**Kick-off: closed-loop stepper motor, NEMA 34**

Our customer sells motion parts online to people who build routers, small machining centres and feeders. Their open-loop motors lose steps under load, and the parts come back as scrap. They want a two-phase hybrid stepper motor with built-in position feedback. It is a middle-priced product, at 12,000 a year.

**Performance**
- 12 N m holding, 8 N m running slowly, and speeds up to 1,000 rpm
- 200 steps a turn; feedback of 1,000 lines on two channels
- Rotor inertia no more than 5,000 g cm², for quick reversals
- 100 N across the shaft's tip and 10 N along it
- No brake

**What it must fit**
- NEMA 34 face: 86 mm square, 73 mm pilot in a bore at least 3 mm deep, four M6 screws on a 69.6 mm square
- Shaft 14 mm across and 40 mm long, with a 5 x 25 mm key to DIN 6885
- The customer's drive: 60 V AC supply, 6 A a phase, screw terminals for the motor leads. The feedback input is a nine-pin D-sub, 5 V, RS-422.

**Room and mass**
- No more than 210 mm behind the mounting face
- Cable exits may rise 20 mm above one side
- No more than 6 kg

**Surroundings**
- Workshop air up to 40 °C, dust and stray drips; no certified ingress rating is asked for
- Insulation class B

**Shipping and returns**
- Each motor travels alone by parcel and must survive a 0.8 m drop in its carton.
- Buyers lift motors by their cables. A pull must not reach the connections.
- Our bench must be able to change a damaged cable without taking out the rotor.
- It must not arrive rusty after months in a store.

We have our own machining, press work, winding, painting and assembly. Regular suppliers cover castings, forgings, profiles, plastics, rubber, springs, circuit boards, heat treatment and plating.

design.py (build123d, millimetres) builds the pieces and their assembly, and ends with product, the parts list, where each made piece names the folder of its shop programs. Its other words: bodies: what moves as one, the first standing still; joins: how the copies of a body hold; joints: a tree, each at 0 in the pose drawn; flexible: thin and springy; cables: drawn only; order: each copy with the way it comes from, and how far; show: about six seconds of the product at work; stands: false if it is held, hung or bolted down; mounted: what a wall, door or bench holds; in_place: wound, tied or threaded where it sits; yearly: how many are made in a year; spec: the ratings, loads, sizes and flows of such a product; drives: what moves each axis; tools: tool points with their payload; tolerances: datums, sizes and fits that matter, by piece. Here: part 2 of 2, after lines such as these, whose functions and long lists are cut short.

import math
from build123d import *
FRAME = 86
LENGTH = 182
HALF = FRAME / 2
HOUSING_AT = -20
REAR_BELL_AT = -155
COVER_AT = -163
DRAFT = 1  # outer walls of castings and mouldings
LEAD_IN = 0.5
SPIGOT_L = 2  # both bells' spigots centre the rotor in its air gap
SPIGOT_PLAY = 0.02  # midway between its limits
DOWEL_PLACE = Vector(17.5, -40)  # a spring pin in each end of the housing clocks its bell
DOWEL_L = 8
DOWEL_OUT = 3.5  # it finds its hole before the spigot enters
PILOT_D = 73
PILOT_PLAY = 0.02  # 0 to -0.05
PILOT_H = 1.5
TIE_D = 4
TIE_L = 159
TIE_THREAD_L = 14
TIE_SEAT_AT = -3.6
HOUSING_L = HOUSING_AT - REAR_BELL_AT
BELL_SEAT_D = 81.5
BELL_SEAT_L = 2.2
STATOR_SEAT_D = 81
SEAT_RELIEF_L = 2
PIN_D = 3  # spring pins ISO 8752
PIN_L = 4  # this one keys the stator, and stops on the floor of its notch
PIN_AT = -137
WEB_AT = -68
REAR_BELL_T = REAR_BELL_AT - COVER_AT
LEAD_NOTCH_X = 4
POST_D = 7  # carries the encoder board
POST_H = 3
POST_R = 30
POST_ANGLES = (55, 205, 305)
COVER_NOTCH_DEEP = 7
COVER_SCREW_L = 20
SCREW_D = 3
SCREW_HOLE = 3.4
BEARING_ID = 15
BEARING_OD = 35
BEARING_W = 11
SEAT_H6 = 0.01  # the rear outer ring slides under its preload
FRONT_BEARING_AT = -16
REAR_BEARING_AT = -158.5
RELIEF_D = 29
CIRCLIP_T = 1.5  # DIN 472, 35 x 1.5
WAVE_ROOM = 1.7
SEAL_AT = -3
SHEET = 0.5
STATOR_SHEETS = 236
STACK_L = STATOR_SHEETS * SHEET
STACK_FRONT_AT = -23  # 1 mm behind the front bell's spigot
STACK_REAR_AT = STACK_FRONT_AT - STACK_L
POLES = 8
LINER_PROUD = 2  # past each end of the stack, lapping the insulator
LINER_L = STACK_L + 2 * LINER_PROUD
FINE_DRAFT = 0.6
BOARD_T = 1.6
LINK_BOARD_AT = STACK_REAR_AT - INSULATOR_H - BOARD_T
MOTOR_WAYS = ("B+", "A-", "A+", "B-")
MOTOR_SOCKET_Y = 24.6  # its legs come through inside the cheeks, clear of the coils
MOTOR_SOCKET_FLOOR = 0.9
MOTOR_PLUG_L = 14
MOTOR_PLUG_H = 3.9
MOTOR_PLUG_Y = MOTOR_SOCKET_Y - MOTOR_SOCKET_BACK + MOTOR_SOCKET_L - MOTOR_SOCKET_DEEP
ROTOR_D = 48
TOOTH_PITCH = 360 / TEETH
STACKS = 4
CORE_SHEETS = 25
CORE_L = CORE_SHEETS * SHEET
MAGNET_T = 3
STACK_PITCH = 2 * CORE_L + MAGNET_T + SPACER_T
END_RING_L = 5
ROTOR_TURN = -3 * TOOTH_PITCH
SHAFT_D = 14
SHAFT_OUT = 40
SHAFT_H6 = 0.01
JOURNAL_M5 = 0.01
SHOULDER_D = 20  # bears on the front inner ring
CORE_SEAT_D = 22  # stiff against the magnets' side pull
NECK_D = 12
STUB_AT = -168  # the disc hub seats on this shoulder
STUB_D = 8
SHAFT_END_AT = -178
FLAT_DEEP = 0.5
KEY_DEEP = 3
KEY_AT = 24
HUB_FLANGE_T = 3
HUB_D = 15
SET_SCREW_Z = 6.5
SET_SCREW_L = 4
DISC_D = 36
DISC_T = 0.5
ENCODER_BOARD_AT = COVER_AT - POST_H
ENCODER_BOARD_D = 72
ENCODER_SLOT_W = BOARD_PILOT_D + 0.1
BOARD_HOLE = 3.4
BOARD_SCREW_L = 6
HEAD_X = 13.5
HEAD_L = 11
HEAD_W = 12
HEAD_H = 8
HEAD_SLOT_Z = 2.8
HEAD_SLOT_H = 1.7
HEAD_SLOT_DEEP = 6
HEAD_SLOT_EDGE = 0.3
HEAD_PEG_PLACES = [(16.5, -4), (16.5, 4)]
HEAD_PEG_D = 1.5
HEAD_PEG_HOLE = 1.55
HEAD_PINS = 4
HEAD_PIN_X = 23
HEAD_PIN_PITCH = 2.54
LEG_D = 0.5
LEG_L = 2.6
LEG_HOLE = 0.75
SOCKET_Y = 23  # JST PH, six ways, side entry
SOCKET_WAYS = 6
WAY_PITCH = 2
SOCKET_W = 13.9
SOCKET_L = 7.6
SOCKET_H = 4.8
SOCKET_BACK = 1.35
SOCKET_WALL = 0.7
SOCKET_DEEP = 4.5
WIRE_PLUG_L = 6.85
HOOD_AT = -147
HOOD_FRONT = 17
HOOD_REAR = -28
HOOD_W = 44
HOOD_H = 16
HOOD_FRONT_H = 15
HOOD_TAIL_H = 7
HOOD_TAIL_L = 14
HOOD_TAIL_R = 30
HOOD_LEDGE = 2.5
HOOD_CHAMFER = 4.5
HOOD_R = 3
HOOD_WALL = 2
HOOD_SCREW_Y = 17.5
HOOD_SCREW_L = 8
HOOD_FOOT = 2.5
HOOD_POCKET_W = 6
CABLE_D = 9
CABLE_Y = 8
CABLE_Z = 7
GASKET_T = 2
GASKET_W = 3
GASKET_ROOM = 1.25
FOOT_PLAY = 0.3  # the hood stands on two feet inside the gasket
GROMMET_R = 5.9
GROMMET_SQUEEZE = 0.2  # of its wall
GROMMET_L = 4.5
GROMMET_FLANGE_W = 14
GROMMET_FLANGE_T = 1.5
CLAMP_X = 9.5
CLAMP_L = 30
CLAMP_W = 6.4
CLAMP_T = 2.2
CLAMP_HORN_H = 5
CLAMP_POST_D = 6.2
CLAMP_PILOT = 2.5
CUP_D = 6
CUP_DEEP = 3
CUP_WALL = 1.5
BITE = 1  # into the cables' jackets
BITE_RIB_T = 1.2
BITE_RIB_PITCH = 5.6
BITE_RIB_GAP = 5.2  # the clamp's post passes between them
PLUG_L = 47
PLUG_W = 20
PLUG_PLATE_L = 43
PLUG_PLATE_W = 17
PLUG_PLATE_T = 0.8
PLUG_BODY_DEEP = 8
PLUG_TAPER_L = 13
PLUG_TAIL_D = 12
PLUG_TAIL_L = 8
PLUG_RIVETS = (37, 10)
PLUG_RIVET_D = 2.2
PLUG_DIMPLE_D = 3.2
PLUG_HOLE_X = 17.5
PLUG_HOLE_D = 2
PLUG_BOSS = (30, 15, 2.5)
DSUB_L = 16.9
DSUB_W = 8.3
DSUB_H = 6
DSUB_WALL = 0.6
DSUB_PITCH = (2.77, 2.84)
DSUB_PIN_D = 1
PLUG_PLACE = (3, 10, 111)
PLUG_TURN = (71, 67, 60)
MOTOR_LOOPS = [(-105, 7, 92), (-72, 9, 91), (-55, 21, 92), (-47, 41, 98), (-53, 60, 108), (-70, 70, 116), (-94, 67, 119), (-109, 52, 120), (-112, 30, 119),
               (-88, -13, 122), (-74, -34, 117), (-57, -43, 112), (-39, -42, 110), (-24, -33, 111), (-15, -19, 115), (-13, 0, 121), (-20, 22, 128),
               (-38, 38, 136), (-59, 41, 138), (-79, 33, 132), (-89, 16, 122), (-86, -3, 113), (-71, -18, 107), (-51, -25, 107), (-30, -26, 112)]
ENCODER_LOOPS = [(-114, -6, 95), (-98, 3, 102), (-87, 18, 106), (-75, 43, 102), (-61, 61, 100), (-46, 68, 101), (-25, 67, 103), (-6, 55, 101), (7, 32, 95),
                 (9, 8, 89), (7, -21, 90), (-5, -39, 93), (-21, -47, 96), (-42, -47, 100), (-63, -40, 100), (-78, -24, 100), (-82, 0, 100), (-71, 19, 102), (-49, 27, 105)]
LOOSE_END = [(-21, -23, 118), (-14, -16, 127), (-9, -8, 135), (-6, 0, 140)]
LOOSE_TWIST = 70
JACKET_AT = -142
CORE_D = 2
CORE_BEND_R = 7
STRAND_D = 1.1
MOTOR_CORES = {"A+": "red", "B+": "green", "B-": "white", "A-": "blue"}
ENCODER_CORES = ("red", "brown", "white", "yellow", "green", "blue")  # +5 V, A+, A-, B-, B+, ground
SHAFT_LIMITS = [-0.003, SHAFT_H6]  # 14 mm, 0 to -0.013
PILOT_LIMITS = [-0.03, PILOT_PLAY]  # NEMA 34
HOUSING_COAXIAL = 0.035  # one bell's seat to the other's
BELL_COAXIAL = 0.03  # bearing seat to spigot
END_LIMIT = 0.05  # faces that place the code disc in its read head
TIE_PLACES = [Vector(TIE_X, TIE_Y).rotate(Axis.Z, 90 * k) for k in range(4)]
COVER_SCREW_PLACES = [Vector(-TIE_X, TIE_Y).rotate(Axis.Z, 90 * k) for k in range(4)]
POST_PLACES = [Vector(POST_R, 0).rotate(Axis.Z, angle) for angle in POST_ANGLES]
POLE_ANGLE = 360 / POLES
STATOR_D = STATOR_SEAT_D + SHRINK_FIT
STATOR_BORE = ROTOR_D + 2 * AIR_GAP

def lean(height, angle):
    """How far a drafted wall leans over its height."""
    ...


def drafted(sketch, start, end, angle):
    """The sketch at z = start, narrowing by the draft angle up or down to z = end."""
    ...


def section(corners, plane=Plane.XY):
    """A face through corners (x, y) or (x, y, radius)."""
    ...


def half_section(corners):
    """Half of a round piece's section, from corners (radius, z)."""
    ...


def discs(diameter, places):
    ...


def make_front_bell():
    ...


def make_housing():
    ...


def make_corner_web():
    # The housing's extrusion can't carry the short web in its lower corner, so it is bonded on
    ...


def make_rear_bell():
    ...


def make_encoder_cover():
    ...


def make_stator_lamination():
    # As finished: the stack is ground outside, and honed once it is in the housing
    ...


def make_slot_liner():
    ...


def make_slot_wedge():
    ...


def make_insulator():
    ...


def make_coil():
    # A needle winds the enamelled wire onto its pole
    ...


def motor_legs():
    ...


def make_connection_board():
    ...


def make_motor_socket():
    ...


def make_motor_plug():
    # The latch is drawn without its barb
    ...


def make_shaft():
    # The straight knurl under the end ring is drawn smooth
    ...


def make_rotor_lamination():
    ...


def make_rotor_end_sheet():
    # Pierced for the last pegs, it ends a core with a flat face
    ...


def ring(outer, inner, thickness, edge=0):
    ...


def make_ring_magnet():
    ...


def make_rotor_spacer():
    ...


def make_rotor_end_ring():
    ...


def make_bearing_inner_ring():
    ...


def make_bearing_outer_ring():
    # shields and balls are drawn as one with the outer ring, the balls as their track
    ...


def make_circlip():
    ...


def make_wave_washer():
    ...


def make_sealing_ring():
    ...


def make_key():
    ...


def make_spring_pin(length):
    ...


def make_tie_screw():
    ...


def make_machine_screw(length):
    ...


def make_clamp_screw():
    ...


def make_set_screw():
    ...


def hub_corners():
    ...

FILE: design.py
def make_disc_hub():
    with BuildPart() as hub:
        revolve(half_section(hub_corners()), Axis.Z)
        with Locations(Plane((-HUB_D / 2, 0, SET_SCREW_Z), z_dir=(-1, 0, 0))):
            Hole(SCREW_D / 2, HUB_D / 2)
    return hub.part


def make_code_disc():
    # Its 1000 chrome lines are left off
    return ring(DISC_D, HUB_D, DISC_T)


def encoder_holes():
    """The encoder board faces the cover, so its x runs the other way."""
    return [(-place.X, place.Y) for place in POST_PLACES]


def head_legs():
    return [(HEAD_PIN_X, (leg - (HEAD_PINS - 1) / 2) * HEAD_PIN_PITCH) for leg in range(HEAD_PINS)]


def socket_legs():
    return [(CABLE_Y - (way - (SOCKET_WAYS - 1) / 2) * WAY_PITCH, SOCKET_Y) for way in range(SOCKET_WAYS)]


def make_encoder_board():
    with BuildPart() as board:
        with BuildSketch():
            Circle(ENCODER_BOARD_D / 2)
            # the slot guides it in under the disc, and its round end stops on the rear bell's pilot
            with Locations((-ENCODER_BOARD_D / 2, 0)):
                SlotCenterToCenter(ENCODER_BOARD_D, ENCODER_SLOT_W, mode=Mode.SUBTRACT)
        extrude(amount=BOARD_T)
        with Locations(*encoder_holes()):
            Hole(BOARD_HOLE / 2)
        with Locations(*head_legs(), *socket_legs()):
            Hole(LEG_HOLE / 2)
        with Locations(*HEAD_PEG_PLACES):
            Hole(HEAD_PEG_HOLE / 2)
    return board.part


def make_read_head():
    with BuildPart() as head:
        Box(HEAD_L, HEAD_W, HEAD_H, align=(Align.MIN, Align.CENTER, Align.MIN))
        chamfer(head.edges().filter_by(Axis.Z).group_by(Axis.X)[0], 2)
        # emitter above the disc, receiver below it
        with Locations((0, 0, HEAD_SLOT_Z)):
            Box(HEAD_SLOT_DEEP, HEAD_W, HEAD_SLOT_H, align=(Align.MIN, Align.CENTER, Align.MIN), mode=Mode.SUBTRACT)
        chamfer(head.edges().filter_by(Axis.Y).group_by(Axis.X)[0].sort_by(Axis.Z)[1:3], HEAD_SLOT_EDGE)
        # two pegs place it on the board
        extrude(discs(HEAD_PEG_D, [(x - HEAD_X, y) for x, y in HEAD_PEG_PLACES]), amount=-BOARD_T)
        extrude(discs(LEG_D, [(x - HEAD_X, y) for x, y in head_legs()]), amount=-LEG_L)
    return head.part


def make_wire_socket():
    with BuildPart() as socket:
        with Locations((0, -SOCKET_BACK, 0)):
            Box(SOCKET_W, SOCKET_L, SOCKET_H, align=(Align.CENTER, Align.MIN, Align.MIN))
        with Locations((0, SOCKET_L - SOCKET_BACK, SOCKET_WALL)):
            Box(SOCKET_W - 2 * SOCKET_WALL, SOCKET_DEEP, SOCKET_H - 2 * SOCKET_WALL, align=(Align.CENTER, Align.MAX, Align.MIN), mode=Mode.SUBTRACT)
            Box(SOCKET_W / 2, SOCKET_DEEP, SOCKET_H, align=(Align.CENTER, Align.MAX, Align.MIN), mode=Mode.SUBTRACT)  # keyway
        extrude(discs(LEG_D, [(x - CABLE_Y, 0) for x, _ in socket_legs()]), amount=-LEG_L)
    return socket.part


def make_wire_plug():
    with BuildPart() as plug:
        Box(SOCKET_W - 2 * SOCKET_WALL, WIRE_PLUG_L, SOCKET_H - 2 * SOCKET_WALL, align=(Align.CENTER, Align.MIN, Align.MIN))
        Box(SOCKET_W / 2, WIRE_PLUG_L, SOCKET_H - SOCKET_WALL, align=(Align.CENTER, Align.MIN, Align.MIN))  # key
    return plug.part


def hood_block(inset):
    """The hood's outside, or with an inset the room in it: a chamfered section along x, trimmed by the side view."""
    side, front, rear = HOOD_W / 2 - inset, HOOD_FRONT - inset, HOOD_REAR + inset
    slope, step = lean(HOOD_H, DRAFT), HOOD_POCKET_W / 6 - inset
    cut = HOOD_CHAMFER - 0.6 * inset
    with BuildPart() as block:
        for top, start, end in ((HOOD_H - inset, rear, step + 1), (HOOD_FRONT_H - inset, step - 1, front)):
            right = [(side, 0), (side - slope, top - cut, HOOD_R - inset), (side - slope - cut, top, HOOD_R - inset)]
            extrude(section(right + [(-y, *rest) for y, *rest in reversed(right)], Plane.YZ.offset(start)), amount=end - start, dir=(1, 0, 0))
        with BuildSketch(Plane.XZ):
            with BuildLine():
                tail = (rear + slope, HOOD_TAIL_H - inset / 2)
                crown = (HOOD_REAR + HOOD_TAIL_L + inset / 4, HOOD_H - inset)
                Polyline(tail, (rear, 0), (front, 0), (front - slope, HOOD_H), (crown[0], HOOD_H + 1), crown)
                RadiusArc(tail, crown, HOOD_TAIL_R - inset)
            make_face()
        extrude(amount=HOOD_W, both=True, mode=Mode.INTERSECT)
        # a ledge on each side of the tail
        with BuildSketch(mode=Mode.PRIVATE) as ledges:
            with Locations(*[(HOOD_REAR + inset, way * (side - HOOD_LEDGE + HOOD_W / 4 - slope)) for way in (-1, 1)]):
                Rectangle(2 * (HOOD_TAIL_L - HOOD_LEDGE / 2), HOOD_W / 2)
        add(drafted(ledges.sketch, HOOD_H + 1, HOOD_TAIL_H - HOOD_LEDGE / 5 - inset, DRAFT), mode=Mode.SUBTRACT)
    return block.part


def grommet_section(radius, foot):
    """A round back on a flat foot."""
    with BuildSketch(Plane.YZ) as shape:
        with Locations((0, CABLE_Z)):
            Circle(radius)
            Rectangle(2 * CABLE_D, CABLE_D, align=(Align.CENTER, Align.MAX), mode=Mode.SUBTRACT)
        Polygon((-radius - lean(CABLE_Z, DRAFT), foot), (radius + lean(CABLE_Z, DRAFT), foot), (radius, CABLE_Z), (-radius, CABLE_Z), align=None)
    return shape.sketch


def hood_pockets(width):
    with BuildSketch() as pockets:
        with Locations(*[(0, side * (HOOD_SCREW_Y + HOOD_W / 4)) for side in (-1, 1)]):
            SlotCenterToCenter(HOOD_W / 2, width, rotation=90)
    return pockets.sketch


def make_cable_hood():
    outside = hood_block(0)
    seat = HOOD_FRONT_H - CUP_DEEP
    with BuildPart() as hood:
        add(outside)
        add(hood_block(HOOD_WALL), mode=Mode.SUBTRACT)
        # walls round the screw pockets, the clamp screw's cup, and two ribs over each cable that bite it
        add(drafted(hood_pockets(HOOD_POCKET_W + 2 * HOOD_WALL), HOOD_H, 0, DRAFT))
        add(drafted(discs(CUP_D + 2 * CUP_WALL, [(CLAMP_X, 0)]), HOOD_FRONT_H - 1, seat - CUP_WALL, DRAFT))
        with BuildSketch(mode=Mode.PRIVATE) as bites:
            with Locations((CLAMP_X, 0)):
                with GridLocations(BITE_RIB_PITCH, HOOD_W / 2 + BITE_RIB_GAP, 2, 2):
                    Rectangle(BITE_RIB_T, HOOD_W / 2)
        add(drafted(bites.sketch, HOOD_FRONT_H - 1, CABLE_Z + CABLE_D / 2 - BITE, DRAFT))
        add(outside, mode=Mode.INTERSECT)
        # screw pockets in the sides and in the roof
        add(drafted(hood_pockets(HOOD_POCKET_W + 2 * lean(HOOD_H, DRAFT)), HOOD_H + 1, HOOD_FOOT, DRAFT), mode=Mode.SUBTRACT)
        add(drafted(discs(CUP_D, [(CLAMP_X, 0)]), HOOD_FRONT_H, seat, DRAFT), mode=Mode.SUBTRACT)
        with Locations((0, -HOOD_SCREW_Y), (0, HOOD_SCREW_Y), (CLAMP_X, 0)):
            Hole(SCREW_HOLE / 2)
        # the whole rim is cut back for the gasket, leaving a foot under each screw; a notch for each grommet
        with BuildSketch():
            Rectangle(2 * HOOD_W, 2 * HOOD_W)
            Rectangle(2 * HOOD_POCKET_W, HOOD_W - 2 * (GASKET_W + FOOT_PLAY), mode=Mode.SUBTRACT)
        extrude(amount=GASKET_ROOM, mode=Mode.SUBTRACT)
        for side in (-1, 1):
            extrude(Pos(HOOD_FRONT, side * CABLE_Y, 0) * grommet_section(GROMMET_R, GASKET_ROOM), amount=HOOD_WALL + 1, dir=(-1, 0, 0), mode=Mode.SUBTRACT)
    return hood.part


def make_cable_clamp():
    post_h = HOOD_FRONT_H - CUP_DEEP - CUP_WALL - (CABLE_Z - CABLE_D / 2)
    with BuildPart() as clamp:
        with BuildSketch(Plane.XY.offset(-CLAMP_T)):
            RectangleRounded(CLAMP_W, CLAMP_L, 1)
        extrude(amount=CLAMP_T + CLAMP_HORN_H / 2, taper=DRAFT)
        # a cradle for each cable
        with BuildSketch(Plane.YZ):
            with Locations((-CABLE_Y, CABLE_D / 2), (CABLE_Y, CABLE_D / 2)):
                Circle(CABLE_D / 2)
        extrude(amount=CLAMP_W, both=True, mode=Mode.SUBTRACT)
        with BuildSketch():
            Circle(CLAMP_POST_D / 2)
        extrude(amount=post_h, taper=DRAFT)
        add(drafted(discs(CLAMP_PILOT, [(0, 0)]), post_h, -CLAMP_T, FINE_DRAFT), mode=Mode.SUBTRACT)
    return clamp.part


def gasket_corners():
    """The gasket's outline, and its window, whose front end is a nest for the cable clamp."""
    side, inner, nest_rear, nest_front = HOOD_W / 2, HOOD_W / 2 - GASKET_W, CLAMP_X - CLAMP_W / 2, CLAMP_X + CLAMP_W / 2
    outline = [(HOOD_REAR, side), (HOOD_FRONT, side)]
    window = [(HOOD_REAR + GASKET_W, inner), (nest_rear, inner), (nest_rear, CLAMP_L / 2), (nest_front, CLAMP_L / 2)]
    return [[(x, y, LEAD_IN) for x, y in half] + [(x, -y, LEAD_IN) for x, y in reversed(half)] for half in (outline, window)]


def make_hood_gasket():
    # A closed frame, self-adhesive, and at its free thickness
    outline, window = gasket_corners()
    with BuildPart() as gasket:
        extrude(section(outline), amount=GASKET_T, dir=(0, 0, 1))
        extrude(section(window), amount=GASKET_T, dir=(0, 0, 1), mode=Mode.SUBTRACT)
    return gasket.part


def make_grommet():
    # At its free size: the hood squeezes it onto the cable and the gasket
    wall = (GROMMET_R - CABLE_D / 2) / (1 - GROMMET_SQUEEZE)
    with BuildPart() as grommet:
        extrude(grommet_section(CABLE_D / 2 + wall, GASKET_ROOM), amount=GROMMET_L - GROMMET_FLANGE_T, dir=(1, 0, 0))
        with Locations((0, 0, GASKET_ROOM)):
            Box(GROMMET_FLANGE_T, GROMMET_FLANGE_W, HOOD_FRONT_H - HOOD_WALL - GASKET_ROOM, align=(Align.MAX, Align.CENTER, Align.MIN))
        with Locations(Plane.YZ.shift_origin((0, 0, CABLE_Z))):
            Hole(CABLE_D / 2)
    return grommet.part


def dee(length, width, radius):
    """A D-sub's outline: its ends lean by 10 degrees."""
    slope = lean(width / 2, 10)
    return section([(-length / 2 + slope, -width / 2, radius), (length / 2 - slope, -width / 2, radius), (length / 2 + slope, width / 2, radius), (-length / 2 - slope, width / 2, radius)])


def make_plug_shell():
    boss_l, boss_w, boss_h = PLUG_BOSS
    with BuildPart() as shell:
        with BuildSketch():
            RectangleRounded(PLUG_PLATE_L, PLUG_PLATE_W, 3)
            with Locations((PLUG_HOLE_X, 0)):
                Circle(PLUG_HOLE_D / 2, mode=Mode.SUBTRACT)
        extrude(amount=PLUG_PLATE_T)
        # a domed rivet in a dimple at each corner
        with Locations((0, 0, PLUG_PLATE_T / 2)):
            with GridLocations(*PLUG_RIVETS, 2, 2):
                Cylinder(PLUG_DIMPLE_D / 2, PLUG_PLATE_T, align=(Align.CENTER, Align.CENTER, Align.MIN), mode=Mode.SUBTRACT)
                Sphere(PLUG_RIVET_D / 2, arc_size1=0, align=(Align.CENTER, Align.CENTER, Align.MIN))
        add(drafted(dee(boss_l, boss_w, 5), PLUG_PLATE_T, PLUG_PLATE_T + boss_h, 20))
        extrude(dee(DSUB_L + 2 * DSUB_WALL, DSUB_W + 2 * DSUB_WALL, 2.6 + DSUB_WALL), amount=PLUG_PLATE_T + DSUB_H + boss_h)
        extrude(dee(DSUB_L, DSUB_W, 2.6), amount=PLUG_PLATE_T + DSUB_H + boss_h, mode=Mode.SUBTRACT)
    return shell.part


def make_plug_body():
    with BuildPart() as body:
        with BuildSketch():
            RectangleRounded(PLUG_L, PLUG_W, 4)
        extrude(amount=-PLUG_BODY_DEEP)
        chamfer(body.edges().group_by(Axis.Z)[-1], 1)
        with BuildSketch(Plane.XY.offset(-PLUG_BODY_DEEP)):
            RectangleRounded(PLUG_L, PLUG_W, 4)
        with BuildSketch(Plane.XY.offset(-PLUG_BODY_DEEP - PLUG_TAPER_L)):
            RectangleRounded(PLUG_TAIL_D + 4, PLUG_TAIL_D + 2, 4)
        loft()
        # ribbed strain relief
        with Locations((0, 0, -PLUG_BODY_DEEP - PLUG_TAPER_L)):
            Cylinder(PLUG_TAIL_D / 2 - 0.7, PLUG_TAIL_L, align=(Align.CENTER, Align.CENTER, Align.MAX))
        with Locations(*[(0, 0, -PLUG_BODY_DEEP - PLUG_TAPER_L - PLUG_TAIL_L * k / 3) for k in range(1, 4)]):
            Cylinder(PLUG_TAIL_D / 2, PLUG_TAIL_L / 5, align=(Align.CENTER, Align.CENTER, Align.MIN))
        with Locations((0, 0, -PLUG_BODY_DEEP - PLUG_TAPER_L)):
            Cylinder(CABLE_D / 2, PLUG_TAIL_L, align=(Align.CENTER, Align.CENTER, Align.MAX), mode=Mode.SUBTRACT)  # moulded round the cable
        # the insert that carries the pins
        extrude(dee(DSUB_L, DSUB_W, 2.6), amount=PLUG_PLATE_T + PLUG_BOSS[2])
    return body.part


def make_plug_pin():
    with BuildPart() as pin:
        Cylinder(DSUB_PIN_D / 2, DSUB_H - 0.6, align=(Align.CENTER, Align.CENTER, Align.MIN))
        fillet(pin.edges().sort_by(Axis.Z)[-1], 0.4)
    return pin.part


def station(at, turn=0):
    """The place on the motor's axis at that station, turned about the axis."""
    return Plane.YZ.shift_origin((0, 0, HALF)).offset(at).location * Rot(0, 0, turn)


def core_places():
    """Each core's sheets, its end sheet last. The two cores of a stack stand half a pitch apart; every other magnet is magnetised backward, so like poles face each other and stand in line."""
    cores = []
    for stack in range(STACKS):
        for core in range(2):
            front = STACK_FRONT_AT - stack * STACK_PITCH - core * (CORE_L + MAGNET_T)
            foot = station(front, ROTOR_TURN) * Rot(180, 0, 0) if (stack + core) % 2 else station(front - CORE_L, ROTOR_TURN)
            cores.append([foot * Pos(0, 0, sheet * SHEET) for sheet in range(CORE_SHEETS)])
    return cores


BACKWARD = Rot(0, 180, 0)
ON_HOOD = Pos(HOOD_AT, 0, FRAME)
ON_ENCODER = station(ENCODER_BOARD_AT) * BACKWARD
ON_LINK_BOARD = station(LINK_BOARD_AT) * BACKWARD
ON_HUB = station(STUB_AT, ROTOR_TURN) * BACKWARD
ON_PLUG = Location(PLUG_PLACE, PLUG_TURN)

if __name__ == "__main__":
    stator_lamination, rotor_lamination = make_stator_lamination(), make_rotor_lamination()
    end_sheet, clocking_pin = make_rotor_end_sheet(), make_spring_pin(DOWEL_L)
    liner, wedge, insulator, coil = make_slot_liner(), make_slot_wedge(), make_insulator(), make_coil()
    magnet, spacer, grommet, plug_pin = make_ring_magnet(), make_rotor_spacer(), make_grommet(), make_plug_pin()
    inner_ring, outer_ring = make_bearing_inner_ring(), make_bearing_outer_ring()
    tie_screw, cover_screw = make_tie_screw(), make_machine_screw(COVER_SCREW_L)
    board_screw, hood_screw = make_machine_screw(BOARD_SCREW_L), make_machine_screw(HOOD_SCREW_L)
    pins = [((way - (4 - row) / 2) * DSUB_PITCH[0], (0.5 - row) * DSUB_PITCH[1], PLUG_PLATE_T + PLUG_BOSS[2]) for row in range(2) for way in range(5 - row)]
    assembly = Compound(children=[
        station(HOUSING_AT) * make_housing(),  # Housing-1
        station(0) * make_front_bell(),  # Front bell-1
        station(REAR_BELL_AT) * make_rear_bell(),  # Rear bell-1
        station(COVER_AT) * make_encoder_cover(),  # Encoder cover-1
        station(WEB_AT) * make_corner_web(),  # Corner web-1
        Pos(PIN_AT, 0, FRAME) * make_spring_pin(PIN_L),  # Spring pin-1
        *[station(at) * Pos(DOWEL_PLACE) * clocking_pin for at in (HOUSING_AT + DOWEL_OUT, REAR_BELL_AT - DOWEL_OUT + DOWEL_L)],  # Clocking pin
        *[station(STACK_REAR_AT + sheet * SHEET) * stator_lamination for sheet in range(STATOR_SHEETS)],  # Stator lamination
        *[station(STACK_REAR_AT - LINER_PROUD, POLE_ANGLE * (pole + 0.5)) * liner for pole in range(POLES)],  # Slot liner
        *[station(STACK_REAR_AT - LINER_PROUD, POLE_ANGLE * (pole + 0.5)) * wedge for pole in range(POLES)],  # Slot wedge
        station(STACK_FRONT_AT) * insulator,  # Insulator-1
        station(STACK_REAR_AT) * BACKWARD * insulator,  # Insulator-2
        *[station(STACK_REAR_AT, POLE_ANGLE * pole) * coil for pole in range(POLES)],  # Coil
        station(LINK_BOARD_AT) * make_connection_board(),  # Connection board-1
        ON_LINK_BOARD * Pos(-LEAD_NOTCH_X, MOTOR_SOCKET_Y, 0) * make_motor_socket(),  # Motor socket-1
        ON_LINK_BOARD * Pos(-LEAD_NOTCH_X, MOTOR_PLUG_Y, 0) * make_motor_plug(),  # Motor plug-1
        station(0, ROTOR_TURN) * make_shaft(),  # Shaft-1
        station(KEY_AT, ROTOR_TURN) * Pos(SHAFT_D / 2 - KEY_DEEP, 0, 0) * Rot(0, 90, 0) * make_key(),  # Key-1
        *[place * rotor_lamination for core in core_places() for place in core[:-1]],  # Rotor lamination
        *[core[-1] * end_sheet for core in core_places()],  # Rotor end sheet
        *[station(STACK_FRONT_AT - stack * STACK_PITCH - CORE_L - MAGNET_T) * magnet for stack in range(STACKS)],  # Ring magnet
        *[station(STACK_FRONT_AT - stack * STACK_PITCH) * spacer for stack in range(1, STACKS)],  # Rotor spacer
        station(STACK_REAR_AT - END_RING_L) * make_rotor_end_ring(),  # Rotor end ring-1
        *[station(at) * inner_ring for at in (FRONT_BEARING_AT, REAR_BEARING_AT)],  # Bearing inner ring
        *[station(at) * outer_ring for at in (FRONT_BEARING_AT, REAR_BEARING_AT)],  # Bearing outer ring
        station(FRONT_BEARING_AT - CIRCLIP_T) * make_circlip(),  # Circlip-1
        station(REAR_BEARING_AT - WAVE_ROOM) * make_wave_washer(),  # Wave washer-1
        station(SEAL_AT) * make_sealing_ring(),  # Sealing ring-1
        *[station(TIE_SEAT_AT) * Pos(place) * tie_screw for place in TIE_PLACES],  # Tie screw
        ON_HUB * make_disc_hub(),  # Disc hub-1
        ON_HUB * Pos(0, 0, HUB_FLANGE_T) * make_code_disc(),  # Code disc-1
        ON_HUB * Pos(FLAT_DEEP - STUB_D / 2 - SET_SCREW_L, 0, SET_SCREW_Z) * Rot(0, -90, 0) * make_set_screw(),  # Set screw-1
        ON_ENCODER * make_encoder_board(),  # Encoder board-1
        ON_ENCODER * Pos(HEAD_X, 0, BOARD_T) * make_read_head(),  # Read head-1
        ON_ENCODER * Pos(CABLE_Y, SOCKET_Y, BOARD_T) * make_wire_socket(),  # Wire socket-1
        ON_ENCODER * Pos(CABLE_Y, SOCKET_Y + SOCKET_L - SOCKET_BACK - SOCKET_DEEP, BOARD_T + SOCKET_WALL) * make_wire_plug(),  # Wire plug-1
        *[ON_ENCODER * Pos(*hole, BOARD_T) * board_screw for hole in encoder_holes()],  # Board screw
        *[station(COVER_NOTCH_DEEP - LENGTH) * Pos(place) * BACKWARD * cover_screw for place in COVER_SCREW_PLACES],  # Cover screw
        ON_HOOD * make_cable_hood(),  # Cable hood-1
        ON_HOOD * make_hood_gasket(),  # Hood gasket-1
        *[ON_HOOD * Pos(HOOD_FRONT - HOOD_WALL - lean(HOOD_H, DRAFT), side * CABLE_Y, 0) * grommet for side in (-1, 1)],  # Grommet
        ON_HOOD * Pos(CLAMP_X, 0, CABLE_Z - CABLE_D / 2) * make_cable_clamp(),  # Cable clamp-1
        ON_HOOD * Pos(CLAMP_X, 0, HOOD_FRONT_H - CUP_DEEP) * make_clamp_screw(),  # Clamp screw-1
        *[ON_HOOD * Pos(0, side * HOOD_SCREW_Y, HOOD_FOOT) * hood_screw for side in (-1, 1)],  # Hood screw
        ON_PLUG * make_plug_body(),  # Plug body-1
        ON_PLUG * make_plug_shell(),  # Plug shell-1
        *[ON_PLUG * Pos(place) * plug_pin for place in pins],  # Plug pin
    ])


def copies(piece, count):
    return [f"{piece}-{k + 1}" for k in range(count)]


def screw(name):
    return {"bought": name, "finish": "zinc steel"}


def tapped(d, pitch, places, start, end):
    return [{"male": False, "d": d, "pitch": pitch, "from": [place.X, place.Y, start], "to": [place.X, place.Y, end]} for place in places]


BLACK = "#1c1c1e paint"
BEARING = {"bought": "BEARING 6202"}
PLUG = "D-sub plug DE-9, male, with moulded back"
STATOR_STACK = copies("Stator lamination", STATOR_SHEETS)
ROTOR_STACK = copies("Rotor lamination", 2 * STACKS * (CORE_SHEETS - 1))
COILS = copies("Coil", POLES)
LINERS = copies("Slot liner", POLES)
WEDGES = copies("Slot wedge", POLES)
CORES = [[*ROTOR_STACK[core * (CORE_SHEETS - 1):(core + 1) * (CORE_SHEETS - 1)], f"Rotor end sheet-{core + 1}"] for core in range(2 * STACKS)]
TURNED_OVER = [(stack + core) % 2 for stack in range(STACKS) for core in range(2)]
BEHIND_CORES = [f"{piece}-{stack + 1}" for stack in range(STACKS) for piece in ("Ring magnet", "Rotor spacer")][:-1] + ["Rotor end ring-1"]
ROTOR_PILE = [copy for sheets, over, behind in zip(CORES, TURNED_OVER, BEHIND_CORES) for copy in [*sheets[::1 if over else -1], behind]]
FRONT, REAR, UP, DOWN = [1, 0, 0], [-1, 0, 0], [0, 0, 1], [0, 0, -1]
IN_PLUG = [((ON_PLUG * Pos(0, 0, -PLUG_BODY_DEEP - PLUG_TAPER_L - back)).position, Plane(ON_PLUG).z_dir) for back in (PLUG_TAIL_L, 0)]
TIP = [SHAFT_OUT, 0, HALF]
KEY_WAY = Vector(0, 1, 0).rotate(Axis.X, ROTOR_TURN)


def cable(d, finish, through):
    return {"d": d, "finish": finish, "through": [["frame", list(Vector(point)), list(Vector(way).normalized())] for point, way in through]}


def bends(points, before, after=None):
    """Each point with the direction of a smooth curve through it."""
    chain = [Vector(point) for point in [before, *points, *([after] if after else [])]]
    legs = [(b - a).normalized() for a, b in zip(chain, chain[1:])]
    return [(point, one + other) for point, one, other in zip(points, legs, legs[1:] + legs[-1:])]


def in_hood(y):
    """A cable's jacket, from behind the clamp out through its grommet."""
    return [((JACKET_AT, y, FRAME + CABLE_Z), FRONT), ((HOOD_AT + HOOD_FRONT + HOOD_WALL, y, FRAME + CABLE_Z), FRONT)]


def quarter_bend(start, way, toward, radius):
    """The start, the middle and the end of a quarter circle."""
    turns = [math.radians(angle) for angle in (0, 45, 90)]
    return [(start + (way * math.sin(a) + toward * (1 - math.cos(a))) * radius, way * math.cos(a) + toward * math.sin(a)) for a in turns]


def motor_lead(way):
    """Out of the jacket, back over the rear bell's notch, and down into the motor plug."""
    drop_at = LINK_BOARD_AT - MOTOR_SOCKET_FLOOR - MOTOR_PLUG_H / 2
    start = Vector(JACKET_AT, CABLE_Y + (way - (len(MOTOR_WAYS) - 1) / 2) * CORE_D, FRAME + CABLE_Z)
    end = Vector(drop_at, motor_legs()[way][0], HALF + MOTOR_PLUG_Y + MOTOR_PLUG_L)
    middle, heading = quarter_bend(Vector(drop_at + CORE_BEND_R, (start.Y + 2 * end.Y) / 3, start.Z), Vector(REAR), Vector(DOWN), CORE_BEND_R)[1]
    return [(start, REAR), (middle, heading + Vector(0, (end.Y - start.Y) / (2 * CORE_BEND_R), 0)), (end, DOWN)]


def loose_end(core):
    spine = [Vector(point) for point in [MOTOR_LOOPS[-1], *LOOSE_END]]
    points = [point + Vector(0, 0.8 * CORE_D, 0).rotate(Axis((0, 0, 0), spine[-1] - spine[0]), 90 * (1 - core) + LOOSE_TWIST * k) for k, point in enumerate(spine)]
    return bends(points, before=points[0] + Vector(MOTOR_LOOPS[-2]) - spine[0])

def encoder_lead(way):
    """Out of the jacket, back over the rear bell, and down through the cover's notch into the plug."""
    side = way - (SOCKET_WAYS - 1) / 2
    drop_at = ENCODER_BOARD_AT - BOARD_T - SOCKET_H / 2
    plug_top = HALF + SOCKET_Y + SOCKET_L - SOCKET_BACK - SOCKET_DEEP + WIRE_PLUG_L
    fanned = -CABLE_Y + side * WAY_PITCH
    bend = quarter_bend(Vector(drop_at + CORE_BEND_R, fanned, FRAME + CABLE_Z), Vector(REAR), Vector(DOWN), CORE_BEND_R)
    return [((JACKET_AT, -CABLE_Y + side * STRAND_D, FRAME + CABLE_Z), REAR), *bend, ((drop_at, fanned, plug_top), DOWN)]


def put(copy, way, travel):
    return {"put": copy if isinstance(copy, list) else [copy], "from": list(way), "travel": travel}


def stacked(sheets, way):
    return [{"put": sheets[:1]}, *[put(sheet, way, 2) for sheet in sheets[1:]]]


def spot(diameter, z, angle=-90):
    """A point on that circle about a piece's axis."""
    return [round(value, 3) for value in Vector(diameter / 2, 0, z).rotate(Axis.Z, angle)]


def fit(at, size, **more):
    return {"at": at, "size": size, **more}


def end_face(at):
    return {"at": at, "place": END_LIMIT}


JOINT_FACE_D = (BELL_SEAT_D + FRAME) / 2
HOUSING_SEATS = [spot(BELL_SEAT_D, z) for z in (-BELL_SEAT_L / 2, BELL_SEAT_L / 2 - HOUSING_L)]
FRONT_SPIGOT, REAR_SPIGOT = [spot(BELL_SEAT_D - SPIGOT_PLAY, z) for z in (HOUSING_AT - SPIGOT_L / 2, SPIGOT_L / 2)]
JOURNALS = [spot(BEARING_ID + JOURNAL_M5, at + BEARING_W / 2) for at in (FRONT_BEARING_AT, REAR_BEARING_AT)]
ROTOR_RIM = {"features": [fit(spot(ROTOR_D, SHEET / 2, -TOOTH_PITCH / 4), "js6")]}


product = {
    "name": "Closed-loop stepper motor, NEMA 34, 12 N m",
    "yearly": 12000,
    "pieces": {
        "Housing": {"folder": "housing", "material": "aluminium 6063-T6", "finish": BLACK},
        "Corner web": {"folder": "corner_web", "material": "aluminium 6063-T6", "finish": BLACK},
        "Front bell": {"folder": "front_bell", "material": "aluminium A380", "finish": BLACK},
        "Rear bell": {"folder": "rear_bell", "material": "aluminium A380", "finish": BLACK, "threads": tapped(TIE_D, 0.7, TIE_PLACES, 0, -REAR_BELL_T)},
        "Encoder cover": {"folder": "encoder_cover", "material": "aluminium A380", "finish": BLACK},
        "Stator lamination": {"folder": "stator_lamination", "material": "electrical steel M400-50A", "finish": "grey steel"},
        "Slot liner": {"folder": "slot_liner", "material": "PET", "finish": "white plastic", "flexible": True},  # biaxially oriented film, IEC 60674, 130 C
        "Slot wedge": {"folder": "slot_wedge", "material": "PBT-GF30 V0", "finish": "#ece6d4 plastic"},
        "Insulator": {"folder": "insulator", "material": "PA6-GF30 V0", "finish": "#ece6d4 plastic"},
        "Coil": {"folder": "coil", "material": "copper", "finish": "copper"},  # enamelled to grade 2, and varnished on the pole
        "Connection board": {"folder": "connection_board", "material": "FR4", "finish": "green plastic"},
        "Shaft": {"folder": "shaft", "material": "stainless steel 303", "finish": "stainless steel"},
        "Rotor lamination": {"folder": "rotor_lamination", "material": "electrical steel M400-50A", "finish": "grey steel"},
        "Rotor end sheet": {"folder": "rotor_end_sheet", "material": "electrical steel M400-50A", "finish": "grey steel"},
        "Rotor spacer": {"folder": "rotor_spacer", "material": "aluminium 5052-H32", "finish": "aluminium"},
        "Rotor end ring": {"folder": "rotor_end_ring", "material": "aluminium 6061-T6", "finish": "aluminium"},
        "Disc hub": {"folder": "disc_hub", "material": "stainless steel 430", "finish": "stainless steel"},  # ferritic: when hot, it grows little more than the glass disc that it centres
        "Encoder board": {"folder": "encoder_board", "material": "FR4", "finish": "green plastic"},
        "Cable hood": {"folder": "cable_hood", "material": "PA6-GF30 V0", "finish": "#202023 plastic"},
        "Cable clamp": {"folder": "cable_clamp", "material": "PA6-GF30 V0", "finish": "#202023 plastic"},
        "Hood gasket": {"folder": "hood_gasket", "material": "foam", "finish": "black rubber"},  # closed-cell EPDM
        "Grommet": {"folder": "grommet", "material": "rubber EPDM", "finish": "black rubber"},
        "Ring magnet": {"bought": "ring magnet 45 x 22.2 x 3, magnetised along, neodymium N38SH, 150 C", "material": "neodymium magnet", "finish": "nickel", "grams": 27},
        "Bearing inner ring": BEARING,
        "Bearing outer ring": BEARING,
        "Circlip": {"bought": "bore circlip DIN 472 35 x 1.5, groove 37 x 1.6", "material": "spring steel", "finish": "blackened spring steel", "grams": 3.3, "flexible": True},
        "Wave washer": {"bought": "split wave spring washer for bearing 6202, clings in a 35 bore, 35 x 29 x 0.4, 60 N", "material": "spring steel", "finish": "bright steel", "grams": 0.9, "flexible": True},
        "Sealing ring": {"bought": "rotary shaft seal 14 x 20 x 3, type G, nbr", "material": "rubber", "finish": "black rubber", "grams": 2},
        "Key": {"bought": "parallel key DIN6885 A 5 x 5 x 25, steel C45", "material": "steel C45", "finish": "bright steel", "grams": 4.7},
        "Spring pin": {"bought": "slotted spring pin ISO 8752 3 x 4, heavy duty, 6.32 kN", "material": "spring steel", "finish": "oiled spring steel", "grams": 0.12, "flexible": True},
        "Clocking pin": {"bought": "slotted spring pin ISO 8752 3 x 8, heavy duty, 6.32 kN", "material": "spring steel", "finish": "oiled spring steel", "grams": 0.25, "flexible": True},
        "Tie screw": {"folder": "tie_screw", "material": "bolt steel 23MnB4", "finish": "zinc steel", "threads": [{"male": True, "d": TIE_D, "pitch": 0.7, "from": [0, 0, TIE_THREAD_L - TIE_L], "to": [0, 0, -TIE_L]}]},
        "Cover screw": screw("ISO7045 M3x20"),
        "Board screw": screw("ISO7045 M3x6"),
        "Hood screw": {"bought": "ISO7045 M3x8", "finish": "blackened steel"},
        "Clamp screw": {"bought": "TAPPING 2.9x9.5", "finish": "blackened steel"},
        "Set screw": {"bought": "ISO4026 M3x4"},
        "Code disc": {"bought": "code disc 36 x 15 x 0.5, 1000 lines, chrome on glass, bore true to its track within 0.01", "material": "glass", "finish": "clear", "grams": 1.1},
        "Read head": {"bought": "optical encoder read head, two channels, with locating pegs, 5 V 25 mA, 115 C", "material": "PC", "finish": "black plastic", "grams": 1.5},
        "Wire socket": {"bought": "JST PH socket S6B-PH-K, six ways, 2 A", "material": "PA6", "finish": "white plastic", "grams": 0.4},
        "Wire plug": {"bought": "JST PH plug PHR-6 with crimp contacts, 2 A", "material": "PA6", "finish": "white plastic", "grams": 0.4},
        "Motor socket": {"bought": "wire-to-board socket, 3.0 pitch, four ways, side entry, keyed, 8.5 A 250 V, 125 C", "material": "PA6-GF30 V0", "finish": "black plastic", "grams": 1.1},
        "Motor plug": {"bought": "wire-to-board plug, 3.0 pitch, four ways, latched, with crimp contacts for 0.75 mm2, 8.5 A 250 V, 125 C", "material": "PA6-GF30 V0", "finish": "black plastic", "grams": 1.2},
        "Plug body": {"bought": PLUG, "material": "PVC", "finish": "black plastic", "grams": 22},
        "Plug shell": {"bought": PLUG, "material": "steel DC01", "finish": "nickel", "grams": 6},
        "Plug pin": {"bought": PLUG, "material": "brass C360", "finish": "gold"},
    },
    # The magnets draw the rotor aside through all the play of spigots and bearing seats, so these are held closer than plain turning. Sheets are gauged as a finished stack.
    "tolerances": {
        "Housing": {"datums": [spot(JOINT_FACE_D, 0), HOUSING_SEATS[0], spot(JOINT_FACE_D, PIN_AT - HOUSING_AT + PIN_D / 2, 90)], "features": [
            fit(HOUSING_SEATS[0], "JS6"), fit(HOUSING_SEATS[1], "JS6", position=HOUSING_COAXIAL), fit(spot(STATOR_SEAT_D, -HOUSING_L / 2), "JS7"), end_face(spot(JOINT_FACE_D, -HOUSING_L))]},
        "Front bell": {"datums": [spot(JOINT_FACE_D, HOUSING_AT), FRONT_SPIGOT], "features": [
            fit(FRONT_SPIGOT, "js6"), fit(spot(BEARING_OD, FRONT_BEARING_AT + BEARING_W / 2), "H6", position=BELL_COAXIAL), fit(spot(PILOT_D - PILOT_PLAY, PILOT_H / 2), PILOT_LIMITS),
            end_face(spot((RELIEF_D + BEARING_OD) / 2, FRONT_BEARING_AT + BEARING_W))]},
        "Rear bell": {"datums": [spot(JOINT_FACE_D, 0), REAR_SPIGOT], "features": [
            fit(REAR_SPIGOT, "js6"), fit(spot(BEARING_OD + SEAT_H6, REAR_BEARING_AT + BEARING_W / 2 - REAR_BELL_AT), "JS6", position=BELL_COAXIAL),
            end_face(spot(2 * POST_R + (SCREW_D + POST_D) / 2, -REAR_BELL_T - POST_H, POST_ANGLES[0]))]},
        "Shaft": {"datums": [spot((STUB_D + NECK_D) / 2, STUB_AT), spot(CORE_SEAT_D, STACK_FRONT_AT - STACK_L / 2)], "features": [
            *[fit(journal, "js5") for journal in JOURNALS], fit(spot(SHAFT_D - SHAFT_H6, SHAFT_OUT / 2), SHAFT_LIMITS), end_face(spot((BEARING_ID + SHOULDER_D) / 2, FRONT_BEARING_AT))]},
        "Stator lamination": {"features": [fit(spot(STATOR_D, SHEET / 2), "js6"), fit(spot(STATOR_BORE, SHEET / 2, TOOTH_PITCH / 2), "JS6")]},
        "Rotor lamination": ROTOR_RIM,
        "Rotor end sheet": ROTOR_RIM,
    },
    "bodies": {
        "frame": ["Housing-1"],
        "rotor": ["Shaft-1", "Key-1", *ROTOR_PILE, *copies("Bearing inner ring", 2), "Disc hub-1", "Code disc-1", "Set screw-1"],
    },
    "joins": [
        # the housing is shrunk onto the stack, all but the sheets that lie in its relief; the sheets of stack and cores are locked by their pegs
        *[[sheet, "Housing-1", "press"] for sheet in STATOR_STACK[round(SEAT_RELIEF_L / SHEET):]],
        *[[one, other, "press"] for sheets in [STATOR_STACK, *CORES] for one, other in zip(sheets, sheets[1:])],
        # class F epoxy bonds the cores to the shaft, and cores, magnets and spacers to each other
        *[[copy, "Shaft-1", "glue"] for copy in ROTOR_PILE[:-2] if "lamination" in copy or "sheet" in copy],
        *[[one, other, "glue"] for one, other in zip(ROTOR_PILE, ROTOR_PILE[1:-1]) if one in BEHIND_CORES or other in BEHIND_CORES],
        *[[wedge, liner, "glue"] for wedge, liner in zip(WEDGES, LINERS)],  # by the winding's varnish
        *[[coil, insulator, "linked"] for coil in COILS for insulator in copies("Insulator", 2)],
        *[[coil, "Connection board-1", "solder"] for coil in COILS],
        *[[ring, "Shaft-1", "press"] for ring in ["Key-1", "Rotor end ring-1", *copies("Bearing inner ring", 2)]],
        *[[pin, "Housing-1", "press"] for pin in ["Spring pin-1", *copies("Clocking pin", 2)]],
        ["Wave washer-1", "Rear bell-1", "press"],
        ["Hood gasket-1", "Housing-1", "glue"],
        ["Corner web-1", "Housing-1", "glue"],
        ["Sealing ring-1", "Front bell-1", "press"],
        ["Code disc-1", "Disc hub-1", "glue"],
        ["Read head-1", "Encoder board-1", "solder"],
        ["Wire socket-1", "Encoder board-1", "solder"],
        ["Wire plug-1", "Wire socket-1", "press"],  # its contacts and a friction lock hold it, and it pulls out by hand
        ["Motor socket-1", "Connection board-1", "solder"],
        ["Motor plug-1", "Motor socket-1", "press"],  # its contacts and its latch hold it
        # a patch of medium thread locker, which a screwdriver undoes
        *[[copy, "Rear bell-1", "glue"] for copy in [*copies("Tie screw", 4), *copies("Cover screw", 4), *copies("Board screw", 3)]],
        *[[copy, "Housing-1", "glue"] for copy in copies("Hood screw", 2)],
        ["Set screw-1", "Disc hub-1", "glue"],
    ],
    # Phases A and B: from the external drive (60 V AC supply, chopped to 6 A a phase), by the motor cable's four cores of 0.75 mm2, the motor plug and its socket to the connection board and its eight coils.
    # Seen from the shaft's end, it turns clockwise when A and B follow (+, +), (-, +), (-, -), (+, -).
    # The drive limits the current and has the fuse; a transformer parts it from the mains. There is no earth core: the bare mounting face earths the frame.
    # 5 V, 100 mA: from the same drive, by pins 8 and 9 of the D-sub and the encoder cable to the encoder board and its read head.
    # A+, A-, B+, B-: from the board's RS-422 driver to pins 1, 2, 4 and 5, the drive's encoder input. The cable's shield ends on the plug's shell.
    # There is no brake, fan or stop button on the motor: the machine's stop button cuts the drive's supply.
    # Jackets and cores are heat-resistant PVC, 105 C, UL 2517: at full current the housing reaches 95 C in air of 40 C.
    # Cores are drawn only where they leave them, and the jackets keep their round shape under the clamp
    "cables": [
        cable(CABLE_D, "black rubber", [*in_hood(CABLE_Y), *bends(MOTOR_LOOPS, before=in_hood(CABLE_Y)[-1][0])]),
        cable(CABLE_D, "black rubber", [*in_hood(-CABLE_Y), *bends(ENCODER_LOOPS, before=in_hood(-CABLE_Y)[-1][0], after=IN_PLUG[0][0]), *IN_PLUG]),
        *[cable(CORE_D, f"{MOTOR_CORES[lead]} plastic", motor_lead(way)) for way, lead in enumerate(MOTOR_WAYS)],
        *[cable(CORE_D, f"{colour} plastic", loose_end(core)) for core, colour in enumerate(MOTOR_CORES.values())],
        *[cable(STRAND_D, f"{colour} plastic", encoder_lead(way)) for way, colour in enumerate(ENCODER_CORES)],
    ],
    "joints": [{"name": "shaft", "type": "hinge", "on": "frame", "moves": "rotor", "at": [0, 0, HALF], "axis": FRONT}],
    "drives": [{"joint": "shaft", "by": ["Stator lamination-230", "Rotor lamination-7"], "rated": 8, "peak": 12, "speed": 6000, "brake": False}],
    "tools": [{"on": "Shaft-1", "at": TIP, "payload_kg": 10}],
    "stands": False, "mounted": ["Front bell-1"],  # it works bolted to a machine by its flange
    "order": [
        # stack and cores leave their dies locked together
        {"group": "stack", "steps": stacked(STATOR_STACK, FRONT)},
        *[{"group": f"core {count}", "steps": stacked(sheets, REAR if over else FRONT)} for count, (sheets, over) in enumerate(zip(CORES, TURNED_OVER), 1)],
        {"group": "rotor", "steps": [
            {"put": ["Shaft-1"]},
            *[put(copy, REAR, STACK_FRONT_AT - SHAFT_END_AT + 5) for count, behind in enumerate(BEHIND_CORES, 1) for copy in (f"@core {count}", behind)],
            # the rotor is cured, ground, balanced and then magnetised
            put(["Bearing inner ring-2", "Bearing outer ring-2"], REAR, 40)]},
        {"group": "front end", "steps": [
            {"put": ["Front bell-1"]},
            put(["Bearing inner ring-1", "Bearing outer ring-1"], REAR, 25),
            put("Circlip-1", REAR, 15),
            put("@rotor", REAR, 70)]},  # a sleeve through the seal's seat backs the inner ring
        {"group": "hub", "steps": [{"put": ["Disc hub-1"]}, put("Code disc-1", REAR, 10)]},
        {"group": "reader", "steps": [{"put": ["Encoder board-1"]}, put(["Read head-1", "Wire socket-1"], REAR, 10)]},
        {"group": "link board", "steps": [{"put": ["Connection board-1"]}, put("Motor socket-1", REAR, 10)]},  # soldered and inspected on the bench
        {"group": "rear end", "steps": [{"put": ["Rear bell-1"]}, put("Wave washer-1", FRONT, 25)]},
        {"put": ["Housing-1"]},
        put("@stack", FRONT, 140),  # bare, on a keyed arbor, into the hot housing
        put("Spring pin-1", UP, 10),
        # the bore is honed; the bells' seats and faces are cut on a mandrel in it; all is washed
        put("Clocking pin-1", FRONT, 10),
        put("Clocking pin-2", REAR, 10),
        put("Corner web-1", [0, -1, -1], 20),
        put(LINERS, FRONT, LINER_L + 5),
        put("Insulator-1", FRONT, 15),
        put("Insulator-2", REAR, 25),
        {"put": COILS, "in_place": "wound"},  # the winder draws each end into its slot and crops it
        put(WEDGES, FRONT, LINER_L + 15),
        put("@link board", REAR, 15),  # the coils' ends are soldered on its open side; the winding is then varnished and baked
        put("@front end", FRONT, 170),  # in a fixture, against the magnets' pull
        put("@rear end", REAR, 40),
        put(copies("Tie screw", 4), FRONT, TIE_L + 10),
        put("@hub", REAR, 15),
        put("Set screw-1", KEY_WAY, 10),
        put("@reader", [0, -1, 0], 80),
        put(copies("Board screw", 3), REAR, 15),
        put("Wire plug-1", UP, 20),
        put("Encoder cover-1", REAR, 25),
        put(copies("Cover screw", 4), REAR, 30),
        put("Hood gasket-1", UP, 10),
        put("Cable clamp-1", UP, 20),
        put("Motor plug-1", UP, 25),
        put(copies("Grommet", 2), UP, 20),  # each is threaded onto its cut cable before the contacts are crimped on, and comes down with it over the clamp
        put("Cable hood-1", UP, 25),
        put(copies("Hood screw", 2), UP, 25),
        put("Clamp screw-1", UP, 15),
        put("Sealing ring-1", FRONT, 50),
        put("Key-1", KEY_WAY, 10),
        put(["Plug body-1", "Plug shell-1", *copies("Plug pin", 9)], UP, 40),
    ],
    "show": [*[{"move": {"shaft": 90 * quarter}, "seconds": 0.6} for quarter in range(1, 5)], {"move": {"shaft": 720}, "seconds": 1.2, "steady": True}, {"move": {"shaft": 0}, "seconds": 2.4}],
    "spec": {
        "size": [LENGTH + SHAFT_OUT, FRAME, None], "grams": 5320, "mates": [["Front bell-1", "NEMA 34"]],
        "loads": [{"on": "Shaft-1", "newtons": 100, "way": DOWN, "at": TIP}, {"on": "Shaft-1", "newtons": 10, "way": REAR, "at": TIP}, {"joint": "shaft", "newton_metres": 12}],
    },
}
